Welders and sheet-metal workers often have one hand free to hold two flanges or profiles together while the other holds a torch or drill. They need locking C-clamp pliers: a hand clamp whose deep jaws reach round a flange, that locks when squeezed and stays locked when let go. The same hand must free it. Once set for a thickness, it must lock on that thickness again without resetting, and no loose piece may drop out while the user resets it.

The tool works indoors among weld spatter, grinding dust and sweaty gloves, and gets little care beyond a drop of oil. It must not rust in normal workshop use. It is not meant for lifting, prying or hammering. It sells against many similar tools, so cost counts as much as reach.

| Need | Target or limit |
|---|---|
| Yearly volume | 50,000 |
| Clamping force, one hand | at least 2 kN at the tips, with no yielding |
| Hand force to reach 2 kN | at most 350 N |
| Finger force to release at 2 kN | at most 80 N |
| Work thickness | 1 to 65 mm |
| Opening between the tips, to pass over flanges | at least 90 mm |
| Reach on thin sheet, edge to middle of tip | at least 75 mm |
| Clear width inside the jaws | at least 80 mm |
| Narrowest land a tip must sit on | 15 mm |
| Length, closed on thin sheet | at most 305 mm |
| Mass | at most 0.9 kg |
| Life | 20,000 clampings at 2 kN |
| Cost to make, packed | at most €9 |

## Design

### From tip force to thrust

The brief asks for 2 kN. A strong squeeze will lock in more, so I size the load path for 2.5 kN. The tips stand 108 mm from the jaw pivot, which gives the reach, and the jaw must therefore be held with 2.5 kN × 108 mm = 270 Nm.

A toggle supplies this: moving handle and link straighten behind the jaw, and leverage rises steeply near the straight line. Its line of thrust passes 32.3 mm from the jaw pivot, so the thrust is 270 / 0.0323 = 8.4 kN. The handle pivot sits 37 mm from the jaw pivot. At 50 mm the thrust would fall by about a quarter, but the same toggle stroke would open the tips only about 40 mm on the thin-sheet setting, against 50 mm now. Opening is already scarce, so 37 mm stays.

### A frame from strip, jaws from bar

The fixed side must be a C-shaped arm at one end and a hollow grip at the other, with the link and adjuster inside. A single forging would need a deep, narrow channel milled along the grip, which the cost target rules out. Arms pressed from the handle's two 2 mm walls are cheap, but with a 21 mm deep root they would see 2500 × 83 / (4 × 21² / 6), about 700 MPa.

So the arms are forged and the handles pressed. The fixed arm is 8.2 mm thick and sees about 340 MPa at the same place, before the rise at the inner corner. Both jaws are hardened 42CrMo4. Forging asks for a parting line in the middle plane, 5° of draft and rounded edges. Only the tips are ground. At 50,000 a year the dies pay for themselves.

The tips are solid and 12 mm wide. Swivelling pads would lie flat on thick work, but add pads and ball joints to both jaws. Cost decides for solid tips.

### Adjusting behind the link

An M10 × 1.5 screw in the tail sets where the link's rear end rests. Seventeen turns move it 25.5 mm, which takes the locked gap from thin sheet to about 68 mm, measured at the tips' inner edges.

The link leans 20.7° when locked. Its thrust divides into 7.8 kN along the screw and 3 kN sideways into the handle's back. A ball-nosed screw of 4 mm radius on a flat link would see a contact pressure of about 10,800 MPa. I turn the contact round: the link has a round heel of 7.1 mm radius, 5 mm wide, on a flat screw tip. That gives about 2,840 MPa. Both faces are hardened, and the heel should bed in by a few hundredths of a millimetre, mostly in the first lockings.

The sideways force lands on a flat track in the handle's back, at about 1,750 MPa. In a plain round tube the heel would bear on its two corners only.

With no end stop, the screw could be wound right out and drop. A 2 mm pin across its point therefore meets the threaded collar in the tail after 17 turns. A ring would not pass the 5.5 mm slot between the handle's lips; the pin does. Its hole lies 1.8 mm behind the tip's face and leaves 34 mm² of the point, at 7,800 / 34 = 230 MPa. The life test must show that the face does not sink over it.

### The fixed handle's two hardnesses

This handle needs a hard track, yet its edges must curl in as lips and its tail must close round a threaded collar. I choose 2 mm case-hardening strip, 16MnCr5: formed soft, then carburised and quenched. The curl comes before the braze and the carburising, because a hard case would crack. The braze filler must stay solid at carburising heat.

The collar is a separate cold-formed piece, since an M10 thread cut into the 2 mm tail itself would leave only about 1.2 mm of wall. Its spigot is 5.2 mm long, which leaves room for the screw's stop pin, and its braze carries 7,800 / (π × 14.15 × 5.2) = 34 MPa.

The moving handle has no such curl or track, so plain C45 strip, hardened right through, is enough.

### Locked past centre, freed by a finger

When locked, the link pivot lies 0.9 mm beyond the straight line, so the work's thrust holds the toggle shut. The link rests on a release lever in the moving handle with about 8.4 kN × 0.88 mm / 22.5 mm = 330 N. More overtravel would raise this force and the release force with it.

Without a lever, the user would pull the handles apart. At 2 kN that takes nearly 80 N before friction, and a second hand. The lever's tail is instead lifted toward the fixed handle. Its ramp pushes the link about 10 mm from the lever's pin while the load is high. A crest twice as far out then throws the toggle 2.9 mm clear of centre.

Link and lever are blanked from 5 mm C45. A 6 mm peg, half-sheared from the link, makes its heel 7 mm thick, too thick for the 5.5 mm slot between the handle's lips. A horn on the link stops the handle 71° open, so that the heel cannot be drawn out past the lips. The link therefore stays in even with the screw removed. The horn's price is opening.

### Pivots, spring and finish

The rivets are soft bolt steel, headed and upset at assembly. Each has a shoulder inside the far wall, so that setting it does not pinch the joint. The jaw rivet carries 9.6 kN and bends at about 400 MPa; the thinner rivet between jaw and moving handle carries 8.4 kN and sees about 430 MPa. Both are near their yield, so before the design is released the headed steel must be shown to yield above these figures, or the rivets made thicker.

The pivots and the link's heel are packed with molybdenum grease at assembly. With oil alone they could run dry, and dry pivots would miss the hand force by about 30 N and the release force by 10 to 20 N.

No piece is bought ready-made; even the spring is wound for this tool: 1 mm wire, 7 mm outside, 32 close-wound coils. It stretches 24 mm when shut, at 1.5 N/mm over 8 N of initial tension, and pulls 44 N. It opens the jaw and keeps the heel on the screw.

Steel parts are nickel plated, 10 µm. The spring is blackened and oiled. A soft PVC sleeve is moulded on the lever's tail.

### Order of assembly

1. Lay the collar and fixed jaw in the open, soft handle; close it round them and braze.
2. Tap the collar; carburise the handle with jaw and collar stopped off; harden, clean, grind the tip and plate.
3. Pin the sleeved lever, then rivet the link, into the moving handle, both pivots packed with molybdenum grease.
4. Oil the screw and run it in, push the stop pin through the slot into its point, and upset the pin against a thin strip laid behind it.
5. Grease the link's heel likewise and slide it into the tube, with the peg behind the lips.
6. Hook the spring on the handle's tab and in the moving jaw.
7. Grease the jaw's two pivots likewise and rivet it to both handles.
8. Lock the tool at 2.5 kN on thin and on thick work, then pack it.

### Check against the brief

- **Clamping force:** to be tested. The fixed handle's edges carry an estimated 550 MPa at 2.5 kN, and 600 MPa at the widest setting, against a core yield of about 800 MPa. These margins are thin and depend on the quench. The rivets make 2.5 kN the most the tool should be set to. The heel's bedding-in is a small miss of "no yielding". Locking each tool at 2.5 kN on thin and on thick work before packing must take this up; whether the screw's tip, turned to a new setting, beds in afresh must still be checked.
- **Hand force:** to be tested; estimated 340 N oiled. Dry pivots miss, at about 380 N.
- **Release:** to be tested; estimated 65 N oiled. Dry pivots miss, at 90 to 100 N. For both forces, the molybdenum grease must be tested in grinding dust before the design is released.
- **Thickness:** met, to about 68 mm. The tips are parallel only when shut and bear on their inner edges on thick work.
- **Opening:** missed at the thin-sheet setting, 50 mm. It reaches about 95 mm only with the screw 17 turns out. 90 mm needs nearly twice the toggle stroke, so wider handles or a harder squeeze: will the buyer accept 50 mm on thin sheet? The answer must come before the jaws' dies are cut; the model has the 50 mm.
- **Reach:** met, 84 mm.
- **Clear width:** met, about 92 mm.
- **Land:** met; the tip is 12 mm wide.
- **Length:** met, 275 mm.
- **Mass:** met, 0.8 kg.
- **Resetting and loose pieces:** met. The setting is kept by thread friction and the spring. The link is captive, and the stop pin keeps the screw from being wound out.
- **Life and rust:** to be tested.
- **Weld spatter:** not shown. It can melt the soft PVC sleeve and stick in the open channel; both must be tried under spatter, and the sleeve's plastic changed if it melts.
- **Volume:** forging, pressing and blanking suit 50,000 a year.
- **Cost:** not costed. Pressed handles, solid tips and blanked bars serve it, but the sum against €9, with brazing, carburising and packing, must be done before the dies are cut.

One more weak spot: at the widest setting, held at a bad slant, the jaw may sag about a degree against its spring. This stays open: a stronger spring has to be worked out.

design.py (build123d, millimetres) builds the pieces and their assembly, and ends with product, the parts list, where each made piece names the folder of its shop programs. Its other words: bodies: what moves as one, the first standing still; joins: how the copies of a body hold; joints: a tree, each at 0 in the pose drawn; after: joints that move first; holds_by: the pair that keeps a setting, or hand, or load; stops: copies that meet at the end of a range; loops: pins that close a linkage; springs: their two ends; order: each copy with the way it comes from, and how far; show: about six seconds of the product at work; stands: false if it is held, hung or bolted down; set: formed after fitting; yearly: how many are made in a year; spec: the ratings, loads, sizes and flows of such a product.

FILE: design.py
"""Locking C-clamp pliers, 275 mm, with fixed tips.

The pieces are drawn flat, each about its own pivot: x toward the fixed jaw, y toward the tips, z through the thickness.
Outlines are lists of corners (x, y, radius), counter-clockwise.
"""
from math import asin, degrees, sqrt

from build123d import *


def turned(x, y, angle):
    point = Vector(x, y).rotate(Axis.Z, angle)
    return point.X, point.Y


# The four-bar linkage, locked: C lies 0.9 past the line from B to E, so that the work's thrust holds it shut.
A = Vector(0, 0)  # moving jaw on the frame, on the screw's axis
B = Vector(-36.9, 5.5)  # moving handle on the jaw
C = Vector(-22.4, -29)  # link on the moving handle
R = Vector(-25, -54)  # release lever on the moving handle
LINK_L = 63.5
E = Vector(0, C.Y - sqrt(LINK_L**2 - C.X**2))  # the middle of the link's round heel
LINK_LEAN = degrees(asin(-C.X / LINK_L))
OPEN, LIFT = 71.3, 23  # degrees at C and at R
TURNS_OUT, TURNS_IN = 17, 1  # of the screw

# Thicknesses
JAW_T, TIP_T = 8, 12
BAR_T = 5  # link and lever
SHEET = 2  # handles
SIDE_PLAY, BRAZE_GAP = 0.15, 0.05  # a side
TANG_T = JAW_T + 2 * (SIDE_PLAY - BRAZE_GAP)  # the fixed jaw fills the channel, so that the braze wicks in
WIDE = JAW_T + 2 * (SIDE_PLAY + SHEET)
NARROW = BAR_T + 2 * (SIDE_PLAY + SHEET)

# Jaws
TIP, TIP_GAP, TIP_LAND, TIP_RAMP = Vector(-3, 108), 0.1, 7, 7.5
TIP_CROWN = 0.45  # ground off the forged tip to leave a flat
JAW_SEAT, ARM_TOP = -4.5, 90
DRAFT, EDGE_R, RECESS, RECESS_DRAFT = 5, 1.2, 0.6, 30  # depths and drafts
FIXED_TIP, MOVING_TIP = TIP.X + TIP_GAP / 2, TIP.X - TIP_GAP / 2
TANG = [(12, 26.5, 40), (-1.5, 24, 1.5), (3.5, 12, 3), (11, 7, 8), (11, JAW_SEAT, 1.8)]
FIXED_JAW = [(FIXED_TIP - TIP_CROWN, 112, 3), (FIXED_TIP - TIP_CROWN, 103.5, 3), (41, 97, 7.5), (47, 68, 150), (47.5, 40, 10),
             *TANG, (18, JAW_SEAT, 1.5), (20.5, 2.5, 6), (68.5, 28, 12), (66, 73, 250), (58.5, 115, 14)]
OVAL, OVAL_W = [(30, 21.5), (39, 24.5)], 5.5
LUG = [(-14, -3.5, 3), (8.5, -14, 8.5), (9, 7.5, 7.5), (1, 9.5, 3), (-4, 20.5, 10)]
MOVING_JAW = [(MOVING_TIP + TIP_CROWN, 112.5, 3.5), (-65.5, 107.5, 14), (-69, 72, 300), (-64, 20, 13), (-45.5, 14.5, 9),
              (-43, -2.5, 7), (-27.5, 0.5, 3), (-20.5, -6.2, 4), *LUG, (-22.5, 31, 50), (-44.5, 34, 8), (-47, 60, 200),
              (-48, 92.5, 10), (MOVING_TIP + TIP_CROWN, 104, 4.5)]
TRIANGLE = [(-44, 24.5, 1.5), (-31, 6, 1), (-22, 20, 1.5)]
EYE, EYE_D = Vector(-19.8, -1), 3.5
EYE_RECESS_AT, EYE_RECESS_D, EYE_RECESS_R = (-19, -3.5), 14, 2
EYE_WEB = 3

# Fixed handle. A channel is lofted through runs of rows: y, x of the back, width, depth, and corner radius if the back isn't round.
TUBE_D, TUBE_BACK, TUBE_END = 18.9, 9.7, -130
SOCKET_D = 18.2
GATE_W, LIP_R = 13.6, 2 * SHEET  # where the edges turn in as lips over the link's peg
SLOT_W, SLOT_END = BAR_T + 0.5, -123.5  # the link runs between the lips
BACK = TUBE_BACK - 0.5
TRACK = [(BACK, -86), (BACK, SLOT_END), (11, SLOT_END), (11, -72)]  # a flat in the back, for the link's heel to bear on
HEAD = [(32, 19.2, WIDE, 46, 6), (15, 19.4, WIDE, 46, 6), (0, 17.3, WIDE, 44, 6), (-18, 14.3, WIDE, 41, 6), (-36, 11.2, WIDE, 36, 6)]
SHANK = [HEAD[-1], (-45, 10.3, 13, 28, 5), (-54, 10.1, 13.5, 22, 4.2), (-62, 10.1, GATE_W, 19.5, LIP_R)]
FLARE = [SHANK[-1], (-70, 10, GATE_W, 19.2, LIP_R), (-76, 9.9, 14.4, 19.1, 4.8), (-82, 9.8, 16.9, 19, 7.4),
         (-88, TUBE_BACK, TUBE_D, TUBE_D, TUBE_D / 2 - 0.05)]
TUBE = [FLARE[-1], (-118, *FLARE[-1][1:])]
NECK = [TUBE[-1], (SLOT_END, SOCKET_D / 2, SOCKET_D, SOCKET_D, SOCKET_D / 2 - 0.05)]
SOCKET = [NECK[-1], (TUBE_END, *NECK[-1][1:])]
FIXED_RUNS = [HEAD, SHANK, FLARE, TUBE, NECK, SOCKET]
FIXED_CHEEK = [(12, TUBE_END, 0), (21, -6, 0), (18, 12, 0), (17, 27, 1), (-20.5, 20.5, 17), (-12, -26, 150), (-9, -52, 60)]
FIXED_SIDE = [*FIXED_CHEEK, (-9.5, TUBE_END, 0)]
RIM_D, RIM_L = 15.6, 4  # the tail's end is coined down onto the collar
DENT_AT, DENT_D, DENT = (8.3, 16.4), 8, 0.4
TAB_AT, TAB_L, TAB_W, TAB_RISE = Vector(10.1, -61), 6, 3, 48

# Threaded collar: a piece of its own, whose plain spigot the tail is curled round and brazed to
THREAD, PITCH = 10, 1.5  # ISO metric M10 x 1.5
COLLAR_D, COLLAR_L = 15, 12
SPIGOT_D, SPIGOT_L = SOCKET_D - 2 * SHEET - BRAZE_GAP, 5.2  # short of the slot, to leave room for the screw's stop pin

# Moving handle, drawn about B and square to the step in its walls
HANDLE_LEAN, EAR_R, BACK_END = 15, 6.5, -7.6
GRIP_W, TROUGH = 16, 50  # width at the tail, and depth before trimming
EARS = [(12, -13, WIDE, TROUGH), (-2, -13, WIDE, TROUGH)]
ROOT = [EARS[-1], (BACK_END, -8.6, WIDE, TROUGH)]
THROAT = [ROOT[-1], (-13, -8.4, WIDE, TROUGH)]
STEP = [THROAT[-1], (-16.5, -8.3, NARROW, TROUGH)]  # the back narrows with the cheeks, or it would hold the punch
WAIST = [STEP[-1], (-34, -8.7, NARROW, TROUGH), (-48.5, -10.4, NARROW, TROUGH), (-64, -13.7, NARROW, TROUGH)]
GRIP = [WAIST[-1], (-76, -17, 10.5, TROUGH), (-90, -21.8, 13, TROUGH), (-106, -28.3, 15.1, TROUGH), (-123, -35.9, 15.8, TROUGH), (-144, -45.7, GRIP_W, TROUGH)]
MOVING_RUNS = [EARS, ROOT, THROAT, STEP, WAIST, GRIP]
MOVING_SIDE = [(7, 7, EAR_R), (-7, 7, EAR_R), (-6.5, BACK_END, 0.8), (-50, BACK_END, 0), (-50, -138.5, 0), (-34.5, -137.5, 8),
               (-18, -107.5, 200), (-6.5, -82, 200), (11, -46.5, 22), (10.5, -27, 80)]
C_ON_HANDLE, R_ON_HANDLE = ((p - B).rotate(Axis.Z, -HANDLE_LEAN) for p in (C, R))

# Adjusting screw: in for thin work or more force, out for thick work, until its stop pin meets the collar
KNOB_D, KNOB_H, KNOB_R, KNOB_TOP = 18, 11, 1.5, -150
NECK_D, NECK_L = THREAD - 0.65 * PITCH, 1.5 * PITCH
KNURL_TEETH, KNURL_DEPTH, KNURL_TWIST = 32, 0.4, 45
POINT_D, POINT_L, POINT_R, CONE_L = 8, 4, 0.5, 1.5  # the flat tip
HEEL_R = BACK - SHEET - 0.1  # of the link
SCREW_L = E.Y - HEEL_R - KNOB_TOP

# Stop pin, across the screw's point: pushed in through the handle's slot and upset
STOP_D, STOP_L = 2, 12.5
STOP_IN = E.Y - HEEL_R - PITCH * TURNS_OUT - STOP_D / 2 - (TUBE_END + SPIGOT_L)  # from the screw's tip to the pin's axis

# Toggle link, drawn about E with C on its y axis. Its heel bears across its whole width on the screw's tip and on the handle's track.
LINK_EYE_R, LINK_EDGE = 6, 7.6
HUMP = 6.8  # the stop that sets how far the toggle passes centre
# The horn stops the handle when wide open. Pulled on until the tips meet, the heel then still lies 8 behind the front of the lips.
HORN = [(LINK_EYE_R, LINK_L + 13.5, 2), (-LINK_EYE_R, LINK_L + 2.7, 5.9)]
HEEL = [(-LINK_EDGE, 4, 10), (-HEEL_R, 1, 5), (-HEEL_R, -HEEL_R, HEEL_R - 0.02), (HEEL_R, -HEEL_R, HEEL_R - 0.02), (HEEL_R, 1, 5), (5.2, 10, 20)]
LINK = [*HORN, (-LINK_EYE_R, 52, 10), (-HUMP, 45, 10), (-HUMP, 38, 2.5), (-5.3, 34, 2), (-LINK_EDGE, 31.5, 2), *HEEL]
PEG_D, PEG_H = 1.2 * BAR_T, 2

# Release lever, drawn about R. The link's hump lands on its boss. As the tail is lifted, the ramp first pushes on the
# link's corner, close to R, while the load is high; then the crest takes over and throws the toggle well clear of centre.
LINK_OFF = -(R - E).rotate(Axis.Z, -LINK_LEAN).X
CREST_GAP = 1.2  # from the link at rest, so that the crest takes over only past centre
BOSS, CREST = LINK_OFF - HUMP, LINK_OFF - LINK_EDGE - CREST_GAP
NOSE = [(*turned(BOSS, -3, LINK_LEAN), 3), (*turned(BOSS, 3, LINK_LEAN), 5), (1.2, 8.5, 1.5), (-2.4, 8.5, 1.5), (-4.3, 0, 20)]
LEVER = [*NOSE, (-4, -30, 100), (-8.5, -58, 100), (-14.2, -84, 50), (-20, -107, 1.5), (-11.6, -98, 10), (2.2, -49, 50),
         (*turned(CREST, -20, LINK_LEAN), 3)]
SLEEVE_TOP, SLEEVE_WALL, SLEEVE_R = -49, 1.1, 2
KEY_AT, KEY_D = Vector(-4.6, -58), 3  # the sleeve flows through this hole, or it would slide off the tapered tail

# Spring, hooked in the jaw's eye and under the handle's tab. It pulls 44 N shut and 18 N wide open.
SPRING_D, WIRE = 7, 1
COILS = 32  # stretched to a pitch of 1.8
LOOP = SPRING_D - WIRE
SPRING_FREE = COILS * WIRE + 2 * LOOP  # close wound
HOOK_AT = TAB_AT + turned(WIRE / 2, WIRE - TAB_L, -TAB_RISE)
SPRING_WAY = (HOOK_AT - EYE).normalized()
SPRING_FROM = EYE + SPRING_WAY * (EYE_D / 2 - WIRE)
SPRING_L = (HOOK_AT - SPRING_FROM).length

# Shoulder rivets, tight in both walls: shank, tail, head diameter, head height, grip
RIVET_A = (7.3, 6.5, 10, 2.5, WIDE)
RIVET_B = (6.8, 6, 8, 2.2, WIDE)
RIVET_C = (6.8, 6, 8, 2.2, NARROW)
PIN_R = (3.8, 3.2, 5, 1.2, NARROW)
PIVOT_PLAY = 0.2  # packed with molybdenum grease at assembly, as is the link's heel; the thread is oiled
JAW_HOLES = [(A, RIVET_A[0] + PIVOT_PLAY), (B, RIVET_B[0] + PIVOT_PLAY), (EYE, EYE_D)]
LINK_HOLE, LEVER_HOLE = RIVET_C[0] + PIVOT_PLAY, PIN_R[0] + PIVOT_PLAY


def outline(corners):
    with BuildSketch() as sketch:
        with BuildLine():
            FilletPolyline([c[:2] for c in corners], radius=[c[2] for c in corners], close=True)
        make_face()
    return sketch.face()


def half_jaw(corners, side, thickness):
    """A forged jaw above its parting line, thick at the tip."""
    land, ramp, flat = TIP.X + side * TIP_LAND, TIP.X + side * (TIP_LAND + TIP_RAMP), thickness / 2
    with BuildPart() as half:
        extrude(outline(corners), TIP_T / 2, taper=DRAFT)
        with BuildSketch(Plane.XZ.offset(-ARM_TOP)):
            Polygon([(land, TIP_T / 2), (ramp, flat), (side * 80, flat), (side * 80, TIP_T), (land, TIP_T)][::side], align=None)
        extrude(amount=-30, mode=Mode.SUBTRACT)
        with Locations((0, ARM_TOP, flat)):
            Box(160, 120, TIP_T, align=(Align.CENTER, Align.MAX, Align.MIN), mode=Mode.SUBTRACT)
        tops = half.faces().filter_by(lambda f: f.normal_at().Z > 0.9)
        fillet([e for e in tops.edges() if sum(e in f.edges() for f in tops) == 1], EDGE_R)
    return half.part


def fixed_forging():
    with BuildPart() as jaw:
        add(half_jaw(FIXED_JAW, 1, TANG_T))
        with BuildSketch(Plane.XY.offset(TANG_T / 2 - RECESS)):
            SlotArc(Edge.make_line(*OVAL), OVAL_W)
            with Locations(DENT_AT):
                Circle(DENT_D / 2)
        extrude(amount=2, taper=-RECESS_DRAFT, mode=Mode.SUBTRACT)
        mirror(about=Plane.XY)
    return jaw.part


def make_fixed_jaw():
    with BuildPart() as jaw:
        add(fixed_forging())
        split(bisect_by=Plane.YZ.offset(FIXED_TIP))
    return jaw.part


def moving_forging():
    with BuildPart() as jaw:
        add(half_jaw(MOVING_JAW, -1, JAW_T))
        with BuildSketch(Plane.XY.offset(JAW_T / 2 - RECESS)):
            add(outline(TRIANGLE))
        extrude(amount=2, taper=-RECESS_DRAFT, mode=Mode.SUBTRACT)
        with BuildPart(mode=Mode.SUBTRACT) as recess:
            with Locations((*EYE_RECESS_AT, EYE_WEB / 2)):
                Cone(EYE_RECESS_D / 2, EYE_RECESS_D / 2 + 1, JAW_T / 2, align=(Align.CENTER, Align.CENTER, Align.MIN))
            fillet(recess.edges().sort_by(Axis.Z)[0], EYE_RECESS_R)
        mirror(about=Plane.XY)
    return jaw.part


def make_moving_jaw():
    with BuildPart() as jaw:
        add(moving_forging())
        with Locations((MOVING_TIP, TIP.Y)):
            Box(1, 20, 20, align=(Align.MIN, Align.CENTER, Align.CENTER), mode=Mode.SUBTRACT)
        for place, d in JAW_HOLES:
            with Locations(place):
                Hole(d / 2)
    return jaw.part


def channel(runs, inset=0, flat=None):
    """The outside of a handle before it is trimmed, opening toward x = 0; with an inset, its inside."""
    with BuildPart() as body:
        for rows in runs:
            for y, back, width, depth, *corner in rows:
                with BuildSketch(Plane.XZ.offset(-y)):
                    with Locations((back - depth / 2 if back > 0 else back + depth / 2, 0)):
                        if corner:
                            RectangleRounded(depth - 2 * inset, width - 2 * inset, corner[0] - inset)
                        else:
                            SlotOverall(depth - 2 * inset, width - 2 * inset)
            loft()
        if flat:
            with BuildSketch():
                Polygon([(x - inset, y) for x, y in flat], align=None)
            extrude(amount=TUBE_D, both=True, mode=Mode.SUBTRACT)
    return body.part


def pressing(runs, side, rivets, flat=None):
    """A trimmed channel, with each rivet's two holes in line."""
    with BuildPart() as handle:
        add(channel(runs, 0, flat))
        add(channel(runs, SHEET, flat), mode=Mode.SUBTRACT)
        extrude(outline(side), TUBE_D, both=True, mode=Mode.INTERSECT)
        for place, (shank, tail, *_) in rivets:
            with Locations(place):
                Hole(tail / 2)
                Cylinder(shank / 2, WIDE, align=(Align.CENTER, Align.CENTER, Align.MIN), mode=Mode.SUBTRACT)
    return handle.part


def fixed_pressing(runs=FIXED_RUNS, side=FIXED_SIDE):
    with BuildPart() as handle:
        add(pressing(runs, side, [(A, RIVET_A)], TRACK))
        with BuildSketch(Plane.YZ):  # the jaw comes out through the back
            with Locations((JAW_SEAT, 0)):
                RectangleRounded(40, TANG_T + BRAZE_GAP, EDGE_R, align=(Align.MIN, Align.CENTER))
        extrude(amount=30, mode=Mode.SUBTRACT)
    return handle.part


def make_fixed_handle():
    with BuildPart() as handle:
        add(fixed_pressing())
        with BuildSketch():
            with BuildLine():
                rim = TangentArc((SOCKET_D / 2 + 0.1, TUBE_END + RIM_L), (RIM_D / 2, TUBE_END), tangent=(0, -1))
                Polyline(rim @ 1, (TUBE_D, TUBE_END), (TUBE_D, TUBE_END + RIM_L), rim @ 0)
            make_face()
        revolve(axis=Axis.Y, mode=Mode.SUBTRACT)
        with BuildSketch(Plane.YZ):
            SlotOverall(-2 * SLOT_END, SLOT_W)
        extrude(amount=-TUBE_D, mode=Mode.SUBTRACT)
        with Locations(TAB_AT):  # the spring's tab, lanced from the back
            Box(3 * SHEET, TAB_L, TAB_W, align=(Align.CENTER, Align.MAX, Align.CENTER), mode=Mode.SUBTRACT)
            with Locations(Rot(Z=-TAB_RISE)):
                Box(SHEET, TAB_L, TAB_W, align=(Align.MAX, Align.MAX, Align.CENTER))
        for z, mode in ((WIDE / 2 - SHEET, Mode.ADD), (WIDE / 2, Mode.SUBTRACT)):  # each wall is staked into a recess of the tang
            with Locations(Pos(*DENT_AT, z), Pos(*DENT_AT, -z) * Rot(X=180)):
                Cone(DENT_D / 2 - DENT, DENT_D / 2 + DENT, 2 * DENT, mode=mode)
    return handle.part


def make_collar():
    with BuildPart() as collar:
        with BuildSketch(Plane.XZ):
            Polygon((THREAD / 2, -COLLAR_L), (COLLAR_D / 2, -COLLAR_L), (COLLAR_D / 2, 0), (SPIGOT_D / 2, 0),
                    (SPIGOT_D / 2, SPIGOT_L), (THREAD / 2, SPIGOT_L), align=None)
        revolve(axis=Axis.Z)
        fillet(collar.edges().group_by(Axis.Z)[0].sort_by(SortBy.LENGTH)[-1], 0.4)
    return collar.part


def make_moving_handle():
    with BuildPart() as handle:
        add(pressing(MOVING_RUNS, MOVING_SIDE, [((0, 0), RIVET_B), (C_ON_HANDLE, RIVET_C), (R_ON_HANDLE, PIN_R)]))
        with Locations((0, BACK_END)):  # room for the jaw's heel between the ears
            Box(30, 20, WIDE - 2 * SHEET - 0.02, align=(Align.CENTER, Align.MIN, Align.CENTER), mode=Mode.SUBTRACT)
    return handle.part


def make_link():
    with BuildPart() as link:
        extrude(outline(LINK), BAR_T / 2, both=True)
        with Locations((0, LINK_L)):
            Hole(LINK_HOLE / 2)
        with Locations((0, 0, BAR_T / 2)):
            Cylinder(PEG_D / 2, 2 * PEG_H)
        with Locations((0, 0, -BAR_T / 2)):
            Cylinder(PEG_D / 2, 2 * PEG_H, mode=Mode.SUBTRACT)
        fillet([e for e in link.edges().filter_by(GeomType.CIRCLE) if e.radius == PEG_D / 2 and -BAR_T / 2 < e.center().Z <= BAR_T / 2], 0.5)
    return link.part


def make_lever():
    with BuildPart() as lever:
        extrude(outline(LEVER), BAR_T / 2, both=True)
        Hole(LEVER_HOLE / 2)
        with Locations(KEY_AT):
            Hole(KEY_D / 2)
    return lever.part


def make_sleeve():
    with BuildPart() as sleeve:
        with BuildSketch():
            add(outline(LEVER))
            offset(amount=SLEEVE_WALL)
            split(bisect_by=Plane.XZ.offset(-SLEEVE_TOP))
        extrude(amount=BAR_T / 2 + SLEEVE_WALL, both=True)
        fillet(sleeve.edges().filter_by(Plane.XY) - sleeve.faces().sort_by(Axis.Y)[-1].edges(), SLEEVE_R)
        add(make_lever(), mode=Mode.SUBTRACT)
    return sleeve.part


def screw_section(thread_d=THREAD):
    cone = SCREW_L - POINT_L
    with BuildSketch(Plane.XZ) as section:
        with BuildLine():
            FilletPolyline((0, SCREW_L), (0, -KNOB_H), (KNOB_D / 2, -KNOB_H), (KNOB_D / 2, 0), (NECK_D / 2, 0), (NECK_D / 2, NECK_L), (thread_d / 2, NECK_L + 0.6),
                           (thread_d / 2, cone - CONE_L - 0.8), (NECK_D / 2, cone - CONE_L), (POINT_D / 2, cone), (POINT_D / 2, SCREW_L),
                           radius=[0, 0, KNOB_R, KNOB_R, 0.6, 0, 0, 0, 0, 0, POINT_R], close=True)
        make_face()
    return section.sketch


def make_screw():
    with BuildPart() as screw:
        revolve(screw_section(), Axis.Z)
        with Locations(Pos(Z=SCREW_L - STOP_IN) * Rot(Y=90)):
            Cylinder(STOP_D / 2, THREAD, mode=Mode.SUBTRACT)
        band = KNOB_H - 2 * KNOB_R
        with BuildSketch(Plane.XY.offset(KNOB_R - KNOB_H), mode=Mode.PRIVATE) as teeth:
            Circle(KNOB_D)
            Polygon([turned(KNOB_D / 2 + (0.1 if k % 2 else -KNURL_DEPTH), 0, 180 * k / KNURL_TEETH) for k in range(2 * KNURL_TEETH)], align=None, mode=Mode.SUBTRACT)
        for hand in (1, -1):
            add(Rot(Z=hand) * Solid.extrude_linear_with_rotation(teeth.sketch.face(), (0, 0, 0), (0, 0, band), hand * KNURL_TWIST), mode=Mode.SUBTRACT)
    return screw.part


def make_spring():
    with BuildPart() as spring:
        with BuildSketch():
            Circle(SPRING_D / 2)
            Circle(SPRING_D / 2 - WIRE, mode=Mode.SUBTRACT)
        extrude(amount=SPRING_L)
    return spring.part


def rivet(shank, tail, head, height, grip):
    """As set: the far wall is gripped between the shoulder and the upset head, so that the joint stays free."""
    top = grip / 2
    dome = (head**2 / 4 + height**2) / (2 * height)
    with BuildPart() as part:
        with BuildSketch(Plane.XZ):
            with BuildLine():
                RadiusArc((0, top + height), (head / 2, top), dome)
                Polyline((head / 2, top), (shank / 2, top), (shank / 2, SHEET - top), (tail / 2, SHEET - top), (tail / 2, -top), (head / 2, -top))
                RadiusArc((head / 2, -top), (0, -top - height), dome)
                Line((0, -top - height), (0, top + height))
            make_face()
        revolve(axis=Axis.Z)
    return part.part


def make_jaw_rivet():
    return rivet(*RIVET_A)


def make_handle_rivet():
    return rivet(*RIVET_B)


def make_link_rivet():
    return rivet(*RIVET_C)


def make_lever_pin():
    return rivet(*PIN_R)


def make_stop_pin():
    with BuildPart() as pin:
        Cylinder(STOP_D / 2, STOP_L)
    return pin.part


UPRIGHT = Pos(Z=KNOB_H - KNOB_TOP) * Rot(X=90)


def at(point):
    return list((UPRIGHT * Pos(point)).position)

if __name__ == "__main__":
    assembly = Compound(children=[
        UPRIGHT * make_fixed_handle(),  # Fixed handle-1
        UPRIGHT * make_fixed_jaw(),  # Fixed jaw-1
        Pos(at((0, TUBE_END))) * make_collar(),  # Threaded collar-1
        UPRIGHT * make_moving_jaw(),  # Moving jaw-1
        UPRIGHT * Pos(B) * Rot(Z=HANDLE_LEAN) * make_moving_handle(),  # Moving handle-1
        UPRIGHT * Pos(E) * Rot(Z=LINK_LEAN) * make_link(),  # Toggle link-1
        UPRIGHT * Pos(R) * make_lever(),  # Release lever-1
        UPRIGHT * Pos(R) * make_sleeve(),  # Lever sleeve-1
        Pos(Z=KNOB_H) * make_screw(),  # Adjusting screw-1
        UPRIGHT * Plane(SPRING_FROM, x_dir=(0, 0, 1), z_dir=SPRING_WAY).location * make_spring(),  # Spring-1
        UPRIGHT * Pos(A) * make_jaw_rivet(),  # Jaw rivet-1
        UPRIGHT * Pos(B) * make_handle_rivet(),  # Handle rivet-1
        UPRIGHT * Pos(C) * make_link_rivet(),  # Link rivet-1
        UPRIGHT * Pos(R) * make_lever_pin(),  # Lever pin-1
        Pos(Z=KNOB_H + SCREW_L - STOP_IN) * Rot(Y=90) * make_stop_pin(),  # Stop pin-1
    ])

FRONT, UP = [0, -1, 0], [0, 0, 1]
TRIP = 9.2  # degrees that the lever throws the toggle: 2.9 clear of centre, so that the work's thrust opens it even with dry pivots
WIDE_OPEN = 54  # with the screw out to its stop, the handle's back meets the jaw's heel first: the tips are then 95 apart
JAW_STEEL = "alloy steel 42CrMo4"
BOLT_STEEL = "bolt steel 23MnB4"
STRIP_STEEL = "steel C45"  # formed annealed, then hardened right through
CASE_STEEL = "case-hardening steel 16MnCr5"  # drawn and curled soft; quenched with the frame, its core yields at about 800 MPa
NICKEL, BRIGHT = "satin nickel", "polished nickel"
SQUEEZE, CLAMP = 400, 2500  # newtons of a hand's full grip, and what it leaves locked in at the tips; 340 gives 2000
product = {
    "name": "Locking C-clamp pliers",
    "yearly": 50000,

    "pieces": {
        "Fixed handle": {"folder": "fixed_handle", "material": CASE_STEEL, "finish": NICKEL, "set": True},  # curled soft, before the braze
        "Fixed jaw": {"folder": "fixed_jaw", "material": JAW_STEEL, "finish": NICKEL},
        "Threaded collar": {"folder": "collar", "material": BOLT_STEEL, "finish": NICKEL,
                            "threads": [{"male": False, "d": THREAD, "pitch": PITCH, "from": [0, 0, -COLLAR_L], "to": [0, 0, SPIGOT_L]}]},
        "Moving jaw": {"folder": "moving_jaw", "material": JAW_STEEL, "finish": NICKEL},
        "Moving handle": {"folder": "moving_handle", "material": STRIP_STEEL, "finish": NICKEL},
        "Toggle link": {"folder": "link", "material": STRIP_STEEL, "finish": NICKEL},
        "Release lever": {"folder": "lever", "material": STRIP_STEEL, "finish": NICKEL},
        "Lever sleeve": {"folder": "sleeve", "material": "PVC", "finish": "black plastic"},  # a soft, plasticised grade
        "Adjusting screw": {"folder": "screw", "material": BOLT_STEEL, "finish": NICKEL,
                            "threads": [{"male": True, "d": THREAD, "pitch": PITCH, "from": [0, 0, NECK_L], "to": [0, 0, SCREW_L - POINT_L - CONE_L]}]},
        "Spring": {"folder": "spring", "material": "spring steel", "finish": "blackened steel"},
        "Jaw rivet": {"folder": "jaw_rivet", "material": BOLT_STEEL, "finish": BRIGHT, "set": True},
        "Handle rivet": {"folder": "handle_rivet", "material": BOLT_STEEL, "finish": BRIGHT, "set": True},
        "Link rivet": {"folder": "link_rivet", "material": BOLT_STEEL, "finish": BRIGHT, "set": True},
        "Lever pin": {"folder": "lever_pin", "material": BOLT_STEEL, "finish": NICKEL, "set": True},
        "Stop pin": {"folder": "stop_pin", "material": BOLT_STEEL, "finish": NICKEL, "set": True},
    },
    "bodies": {
        "frame": ["Fixed handle-1", "Fixed jaw-1", "Threaded collar-1", "Jaw rivet-1", "Spring-1"],
        "jaw": ["Moving jaw-1"],
        "handle": ["Moving handle-1", "Handle rivet-1", "Link rivet-1", "Lever pin-1"],
        "link": ["Toggle link-1"],
        "lever": ["Release lever-1", "Lever sleeve-1"],
        "screw": ["Adjusting screw-1", "Stop pin-1"],
    },
    "joins": [
        ["Fixed jaw-1", "Fixed handle-1", "braze"],
        ["Threaded collar-1", "Fixed handle-1", "braze"],
        ["Jaw rivet-1", "Fixed handle-1", "stake"],
        ["Handle rivet-1", "Moving handle-1", "stake"],
        ["Link rivet-1", "Moving handle-1", "stake"],
        ["Lever pin-1", "Moving handle-1", "stake"],
        ["Stop pin-1", "Adjusting screw-1", "stake"],
        ["Lever sleeve-1", "Release lever-1", "overmould"],
    ],
    "joints": [
        {"name": "jaw", "type": "hinge", "on": "frame", "moves": "jaw", "at": at(A), "axis": FRONT},
        {"name": "heel", "type": "turn-slide", "on": "frame", "moves": "link", "at": at(E), "axis": UP, "about": FRONT},
        {"name": "handle", "type": "hinge", "on": "link", "moves": "handle", "at": at(C), "axis": FRONT, "range": [-OPEN, 0],
         "holds_by": ["Toggle link-1", "Release lever-1"]},  # a stop past centre
        {"name": "release", "type": "hinge", "on": "handle", "moves": "lever", "at": at(R), "axis": FRONT, "range": [0, LIFT],
         "after": {"handle": -OPEN}, "holds_by": "hand"},
        {"name": "adjust", "type": "screw", "on": "frame", "moves": "screw", "at": at(E), "axis": UP, "pitch": PITCH,
         "range": [-360 * TURNS_OUT, 360 * TURNS_IN], "after": {"handle": -WIDE_OPEN}},
    ],
    "loops": [{"between": ["jaw", "handle"], "at": at(B), "axis": FRONT},
              # An open thrust seat, not a ball in a socket: the spring keeps the link's heel on the screw's flat tip
              {"between": ["link", "screw"], "type": "ball", "at": at(E), "axis": UP}],
    "stops": [
        {"joint": "handle", "at": 0, "between": ["Toggle link-1", "Release lever-1"]},
        {"joint": "handle", "at": -OPEN, "between": ["Toggle link-1", "Moving handle-1"]},
        {"joint": "release", "at": 0, "between": ["Lever sleeve-1", "Moving handle-1"]},
        {"joint": "release", "at": LIFT, "between": ["Release lever-1", "Moving handle-1"]},
        {"joint": "adjust", "at": -360 * TURNS_OUT, "between": ["Stop pin-1", "Threaded collar-1"]},
    ],
    "springs": [{"copy": "Spring-1", "from": ["jaw", at(SPRING_FROM)], "to": ["frame", at(HOOK_AT)]}],
    "order": [
        {"put": ["Fixed handle-1"]},
        {"put": ["Threaded collar-1"], "from": [0, 0, -1], "travel": 15},  # into the open U, which is curled round it
        {"put": ["Fixed jaw-1"], "from": UP, "travel": 40},
        {"put": ["Adjusting screw-1"], "from": [0, 0, -1], "travel": 60},
        {"put": ["Stop pin-1"], "from": [-1, 0, 0], "travel": 30},  # through the slot between the lips
        {"group": "toggle", "steps": [
            {"put": ["Moving handle-1"]},
            # The sleeve is moulded in place, not pushed on
            {"group": "trigger", "steps": [{"put": ["Release lever-1"]}, {"put": ["Lever sleeve-1"], "from": [-0.25, 0, -1], "travel": 60}]},
            {"put": ["@trigger"], "from": [1, 0, 0], "travel": 30},
            {"put": ["Lever pin-1"], "from": FRONT, "travel": 20},
            {"put": ["Toggle link-1"], "from": [1, 0, 0], "travel": 30},
            {"put": ["Link rivet-1"], "from": FRONT, "travel": 20}]},
        {"put": ["@toggle"], "path": [[-2.3, 0, 5], [0, 0, 11], [-0.7, 0, 3], [0, 0, 12], [-3, 0, 8], [-30, 0, 15]]},  # the peg slides in behind the lips
        {"put": ["Spring-1"], "from": [-SPRING_WAY.X, 0, -SPRING_WAY.Y], "travel": 100},  # down the open channel and onto the tab
        {"put": ["Moving jaw-1"], "from": [-1, 0, 0.5], "travel": 50},  # its eye takes up the spring's loop on the way in
        {"put": ["Jaw rivet-1", "Handle rivet-1"], "from": FRONT, "travel": 20},
    ],
    "show": [{"move": {"release": release, "handle": -toggle, "adjust": -360 * turns}, "seconds": seconds} for release, toggle, turns, seconds in (
        (LIFT, TRIP, 0, 0.5),  # the lever trips the toggle
        (0, OPEN, 0, 1),  # the spring opens the jaws
        (0, WIDE_OPEN, TURNS_OUT, 1.3),  # set for thick work
        (0, 0, TURNS_OUT, 0.8),  # locked on it
        (LIFT, TRIP, TURNS_OUT, 0.5),
        (0, OPEN, 0, 1.3),
        (0, 0, 0, 0.8))],
    "stands": False,
    "spec": {
        "size": [135, None, 275], "grams": 800,
        "work": [{"drive": "handle", "by": "hand", "out": "jaw", "travel": 26},
                 {"drive": "adjust", "by": "finger", "out": "jaw", "travel": 36}],
        "loads": [{"joint": "handle", "newtons": SQUEEZE},
                  {"on": "Fixed jaw-1", "newtons": CLAMP, "way": [1, 0, 0], "at": at(TIP)},
                  {"on": "Moving jaw-1", "newtons": CLAMP, "way": [-1, 0, 0], "at": at(TIP)}],  # both tips at once
    },
}
